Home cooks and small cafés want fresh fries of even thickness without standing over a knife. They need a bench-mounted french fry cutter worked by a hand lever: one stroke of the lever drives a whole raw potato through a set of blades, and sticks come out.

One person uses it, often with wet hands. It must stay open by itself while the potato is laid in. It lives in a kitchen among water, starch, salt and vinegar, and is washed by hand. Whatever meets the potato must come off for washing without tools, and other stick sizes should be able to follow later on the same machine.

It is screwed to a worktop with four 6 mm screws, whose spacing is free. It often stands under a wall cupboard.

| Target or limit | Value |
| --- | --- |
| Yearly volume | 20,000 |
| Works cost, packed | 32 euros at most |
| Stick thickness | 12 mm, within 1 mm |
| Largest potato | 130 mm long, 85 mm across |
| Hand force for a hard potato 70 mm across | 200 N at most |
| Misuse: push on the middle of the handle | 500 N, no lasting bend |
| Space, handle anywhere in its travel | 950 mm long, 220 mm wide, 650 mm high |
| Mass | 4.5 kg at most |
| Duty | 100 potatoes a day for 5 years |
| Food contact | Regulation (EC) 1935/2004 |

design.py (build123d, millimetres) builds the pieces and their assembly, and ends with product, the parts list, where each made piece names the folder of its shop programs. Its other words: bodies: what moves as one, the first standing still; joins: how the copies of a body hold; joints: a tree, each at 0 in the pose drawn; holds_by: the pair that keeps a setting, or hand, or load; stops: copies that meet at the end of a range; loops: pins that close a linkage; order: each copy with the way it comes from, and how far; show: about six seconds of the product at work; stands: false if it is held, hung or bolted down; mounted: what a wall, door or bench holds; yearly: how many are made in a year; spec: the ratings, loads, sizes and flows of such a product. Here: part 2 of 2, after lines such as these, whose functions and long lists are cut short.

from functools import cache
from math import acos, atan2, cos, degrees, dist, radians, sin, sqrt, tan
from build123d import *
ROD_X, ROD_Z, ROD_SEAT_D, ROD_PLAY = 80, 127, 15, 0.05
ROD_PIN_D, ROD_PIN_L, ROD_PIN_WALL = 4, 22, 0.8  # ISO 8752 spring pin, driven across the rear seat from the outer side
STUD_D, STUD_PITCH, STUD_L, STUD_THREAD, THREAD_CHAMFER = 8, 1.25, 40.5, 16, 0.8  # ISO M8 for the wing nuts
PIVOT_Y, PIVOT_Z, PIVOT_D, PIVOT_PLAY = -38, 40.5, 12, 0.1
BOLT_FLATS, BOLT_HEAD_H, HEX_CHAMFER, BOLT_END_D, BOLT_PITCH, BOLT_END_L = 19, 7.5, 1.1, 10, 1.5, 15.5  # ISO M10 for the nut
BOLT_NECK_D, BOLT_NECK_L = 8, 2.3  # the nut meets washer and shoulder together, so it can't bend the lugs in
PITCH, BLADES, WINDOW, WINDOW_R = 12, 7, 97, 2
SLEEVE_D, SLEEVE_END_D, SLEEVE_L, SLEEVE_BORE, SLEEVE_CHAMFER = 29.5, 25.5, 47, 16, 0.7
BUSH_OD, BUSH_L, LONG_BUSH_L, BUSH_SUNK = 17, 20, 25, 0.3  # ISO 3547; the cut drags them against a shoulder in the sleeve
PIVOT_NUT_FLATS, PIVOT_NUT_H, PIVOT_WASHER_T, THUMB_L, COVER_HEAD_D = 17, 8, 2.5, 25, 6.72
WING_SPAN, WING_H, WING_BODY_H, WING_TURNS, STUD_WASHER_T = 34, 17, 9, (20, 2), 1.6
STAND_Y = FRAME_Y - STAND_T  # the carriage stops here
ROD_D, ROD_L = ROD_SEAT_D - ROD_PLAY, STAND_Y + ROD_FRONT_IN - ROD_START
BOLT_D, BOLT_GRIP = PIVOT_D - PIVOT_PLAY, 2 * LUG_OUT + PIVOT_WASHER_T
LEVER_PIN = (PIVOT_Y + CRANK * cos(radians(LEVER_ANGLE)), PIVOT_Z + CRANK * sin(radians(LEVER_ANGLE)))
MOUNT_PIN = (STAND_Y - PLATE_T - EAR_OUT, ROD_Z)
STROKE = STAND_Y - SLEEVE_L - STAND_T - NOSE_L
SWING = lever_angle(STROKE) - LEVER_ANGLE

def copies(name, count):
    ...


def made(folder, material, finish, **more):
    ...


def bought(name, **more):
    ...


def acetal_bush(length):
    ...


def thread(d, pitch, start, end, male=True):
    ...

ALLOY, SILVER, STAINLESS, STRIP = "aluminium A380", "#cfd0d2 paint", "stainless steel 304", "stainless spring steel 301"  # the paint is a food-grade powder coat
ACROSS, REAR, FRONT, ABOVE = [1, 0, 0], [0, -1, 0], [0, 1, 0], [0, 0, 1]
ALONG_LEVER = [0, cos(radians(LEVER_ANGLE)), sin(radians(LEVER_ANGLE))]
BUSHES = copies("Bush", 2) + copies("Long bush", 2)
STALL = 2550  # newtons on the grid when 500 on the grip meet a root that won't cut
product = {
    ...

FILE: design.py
    "pieces": {
        "Rear stand": made("rear_stand", ALLOY, SILVER),
        "Front stand": made("front_stand", ALLOY, SILVER),
        "Carriage": made("carriage", ALLOY, SILVER),
        "Pusher": made("pusher", ALLOY, SILVER),
        "Lever": made("lever", ALLOY, SILVER),
        "Cover frame": made("cover_frame", ALLOY, SILVER),
        "Blade holder": made("blade_holder", ALLOY, SILVER),
        "First blade": made("first_blade", STRIP, "stainless steel"),
        "Cross blade": made("cross_blade", STRIP, "stainless steel"),
        "Guide rod": made("guide_rod", "stainless steel 303", "stainless steel", threads=[thread(STUD_D, STUD_PITCH, (0, 0, ROD_L + STUD_L - STUD_THREAD), (0, 0, ROD_L + STUD_L))]),
        "Trough": made("trough", STAINLESS, "stainless steel"),
        "Link": made("link", STAINLESS, "stainless steel"),
        "Link mount": made("link_mount", "stainless steel 420", "stainless steel"),
        "Link pin": made("link_pin", STAINLESS, "stainless steel", set=True),
        "Pivot bolt": made("pivot_bolt", STAINLESS, "stainless steel", threads=[thread(BOLT_END_D, BOLT_PITCH, (0, 0, -BOLT_GRIP - BOLT_NECK_L), (0, 0, -BOLT_GRIP - BOLT_END_L))]),
        "Handle tube": made("handle_tube", "aluminium 6061-T6", "aluminium"),
        "Grip": made("grip", "TPE", "black rubber"),
        "Bush": acetal_bush(BUSH_L),
        "Long bush": acetal_bush(LONG_BUSH_L),
        "Rod pin": bought(f"slotted spring pin ISO 8752 {ROD_PIN_D}x{ROD_PIN_L} A2"),
        "Trough screw": bought("wafer head cross recess screw M4x8 A2", threads=[thread(4, 0.7, (0, 0, 0), (0, 0, -8))]),
        "Mount screw": bought("ISO7045 M5x12 with locking patch"),
        "Cover screw": bought("ISO10642 M3x8"),
        "Thumb screw": bought("knurled thumb screw DIN 464 M5x25 A2", threads=[thread(5, 0.8, (0, 0, 0), (0, 0, -THUMB_L))]),
        "Pivot washer": bought("ISO7089 M12"),
        "Pivot nut": bought("hexagon nut DIN 934 M10 A2", threads=[thread(BOLT_END_D, BOLT_PITCH, (0, 0, 0), (0, 0, PIVOT_NUT_H), male=False)]),
        "Stud washer": bought("ISO7089 M8"),
        "Wing nut": bought("wing nut M8 A2, American form, heavy series", threads=[thread(STUD_D, STUD_PITCH, (0, 0, 0), (0, 0, WING_BODY_H), male=False)]),
    },
    "bodies": {
        "frame": ["Rear stand-1"],
        "lever": ["Lever-1", "Handle tube-1", "Grip-1"],
        "links": copies("Link", 2) + copies("Link pin", 2),  # Link-2 floats on the pins, by the side play of lever and mount
        "carriage": ["Carriage-1", "Link mount-1", "Pusher-1", "Thumb screw-1", *BUSHES, *copies("Mount screw", 2)],
    },
    "joins": [
        *[[pin, held, "press"] for pin, rod in zip(copies("Rod pin", 2), copies("Guide rod", 2)) for held in ("Rear stand-1", rod)],
        *[[name, "Carriage-1", "press"] for name in BUSHES],
        *[[pin, "Link-1", "stake"] for pin in copies("Link pin", 2)],
        ["Handle tube-1", "Lever-1", "press"],
        ["Grip-1", "Handle tube-1", "press"],
    ],
    "joints": [
        {"name": "lever", "type": "hinge", "on": "frame", "moves": "lever", "at": [0, PIVOT_Y, PIVOT_Z], "axis": ACROSS, "range": [0, SWING], "holds_by": "hand"},
        {"name": "links", "type": "hinge", "on": "lever", "moves": "links", "at": [0, *LEVER_PIN], "axis": ACROSS},
        {"name": "carriage", "type": "slide", "on": "frame", "moves": "carriage", "at": [ROD_X, STAND_Y - SLEEVE_L / 2, ROD_Z], "axis": REAR, "range": [0, STROKE]},
    ],
    "loops": [{"between": ["links", "carriage"], "at": [0, *MOUNT_PIN], "axis": ACROSS}],
    "stops": [  # the lever has no stop of its own: the carriage ends its swing through the links
        {"joint": "lever", "at": 0, "between": ["Carriage-1", "Front stand-1"]},
        {"joint": "lever", "at": SWING, "between": ["Carriage-1", "Rear stand-1"]},
        {"joint": "carriage", "at": 0, "between": ["Carriage-1", "Front stand-1"]},
        {"joint": "carriage", "at": STROKE, "between": ["Carriage-1", "Rear stand-1"]},
    ],
    "order": [
        {"put": ["Rear stand-1"]},
        {"put": copies("Guide rod", 2), "from": FRONT, "travel": 30},
        {"put": ["Rod pin-1"], "from": [-1, 0, 0], "travel": 30},
        {"put": ["Rod pin-2"], "from": ACROSS, "travel": 30},
        {"group": "slider", "steps": [
            {"put": ["Carriage-1"]},
            {"put": copies("Bush", 2), "from": FRONT, "travel": 65},
            {"put": copies("Long bush", 2), "from": FRONT, "travel": 45}]},
        {"put": ["@slider"], "from": FRONT, "travel": 110},
        {"group": "bed", "steps": [
            {"put": ["Front stand-1"]},
            {"put": ["Trough-1"], "from": ABOVE, "travel": 90},
            {"put": ["Trough screw-4"], "from": [1, 0, 1], "travel": 20},
            {"put": ["Trough screw-3"], "from": [-1, 0, 1], "travel": 20}]},
        {"put": ["@bed"], "from": FRONT, "travel": 305},
        {"put": ["Trough screw-1"], "from": [1, 0, 1], "travel": 20},
        {"put": ["Trough screw-2"], "from": [-1, 0, 1], "travel": 20},
        {"group": "drive", "steps": [
            {"put": ["Lever-1", "Link mount-1"]},
            {"put": ["Handle tube-1"], "from": ALONG_LEVER, "travel": 30},
            {"put": ["Grip-1"], "from": ALONG_LEVER, "travel": 120},
            {"put": ["Link-1"], "from": [-1, 0, 0], "travel": 30},
            {"put": ["Link-2"], "from": ACROSS, "travel": 30},
            {"put": copies("Link pin", 2), "from": ACROSS, "travel": 50}]},
        {"put": ["@drive"], "path": [[0, -30, 0], [0, 0, 180]]},
        {"put": ["Pivot bolt-1"], "from": ACROSS, "travel": 125},
        {"put": ["Pivot washer-1"], "from": [-1, 0, 0], "travel": 25},
        {"put": ["Pivot nut-1"], "from": [-1, 0, 0], "travel": 25},
        {"put": copies("Mount screw", 2), "from": REAR, "travel": 40},
        {"put": ["Pusher-1"], "from": FRONT, "travel": 70},
        {"put": ["Thumb screw-1"], "path": [[0, -30, 0], [130, 0, 0]]},
        {"group": "insert", "steps": [
            {"put": ["Blade holder-1"]},
            {"put": copies("First blade", BLADES), "from": REAR, "travel": 20},
            {"put": copies("Cross blade", BLADES), "from": REAR, "travel": 20},
            {"put": ["Cover frame-1"], "from": REAR, "travel": 20},
            {"put": copies("Cover screw", 2), "from": REAR, "travel": 20}]},
        {"put": ["@insert"], "from": FRONT, "travel": 50},
        {"put": copies("Stud washer", 2), "from": FRONT, "travel": 20},
        {"put": copies("Wing nut", 2), "from": FRONT, "travel": 20},
    ],
    "show": [
        {"move": {"lever": SWING}, "seconds": 2},
        {"move": {"lever": 0}, "seconds": 1.2},
        {"move": {"lever": SWING}, "seconds": 1.6},
        {"move": {"lever": 0}, "seconds": 1.2},
    ],
    "stands": False,  # it rests on its feet, but is screwed to the bench for use
    "mounted": ["Rear stand-1", "Front stand-1"],
    "spec": {
        "work": [{"drive": "lever", "by": "arm", "out": "carriage", "travel": STROKE, "newtons": 770}],
        "loads": [{"joint": "lever", "newtons": 500}, {"on": "Blade holder-1", "newtons": STALL, "way": FRONT},
                  *[{"on": name, "newtons": STALL / (2 * BLADES), "way": FRONT} for name in ("First blade-4", "Cross blade-4")]],
    },
}
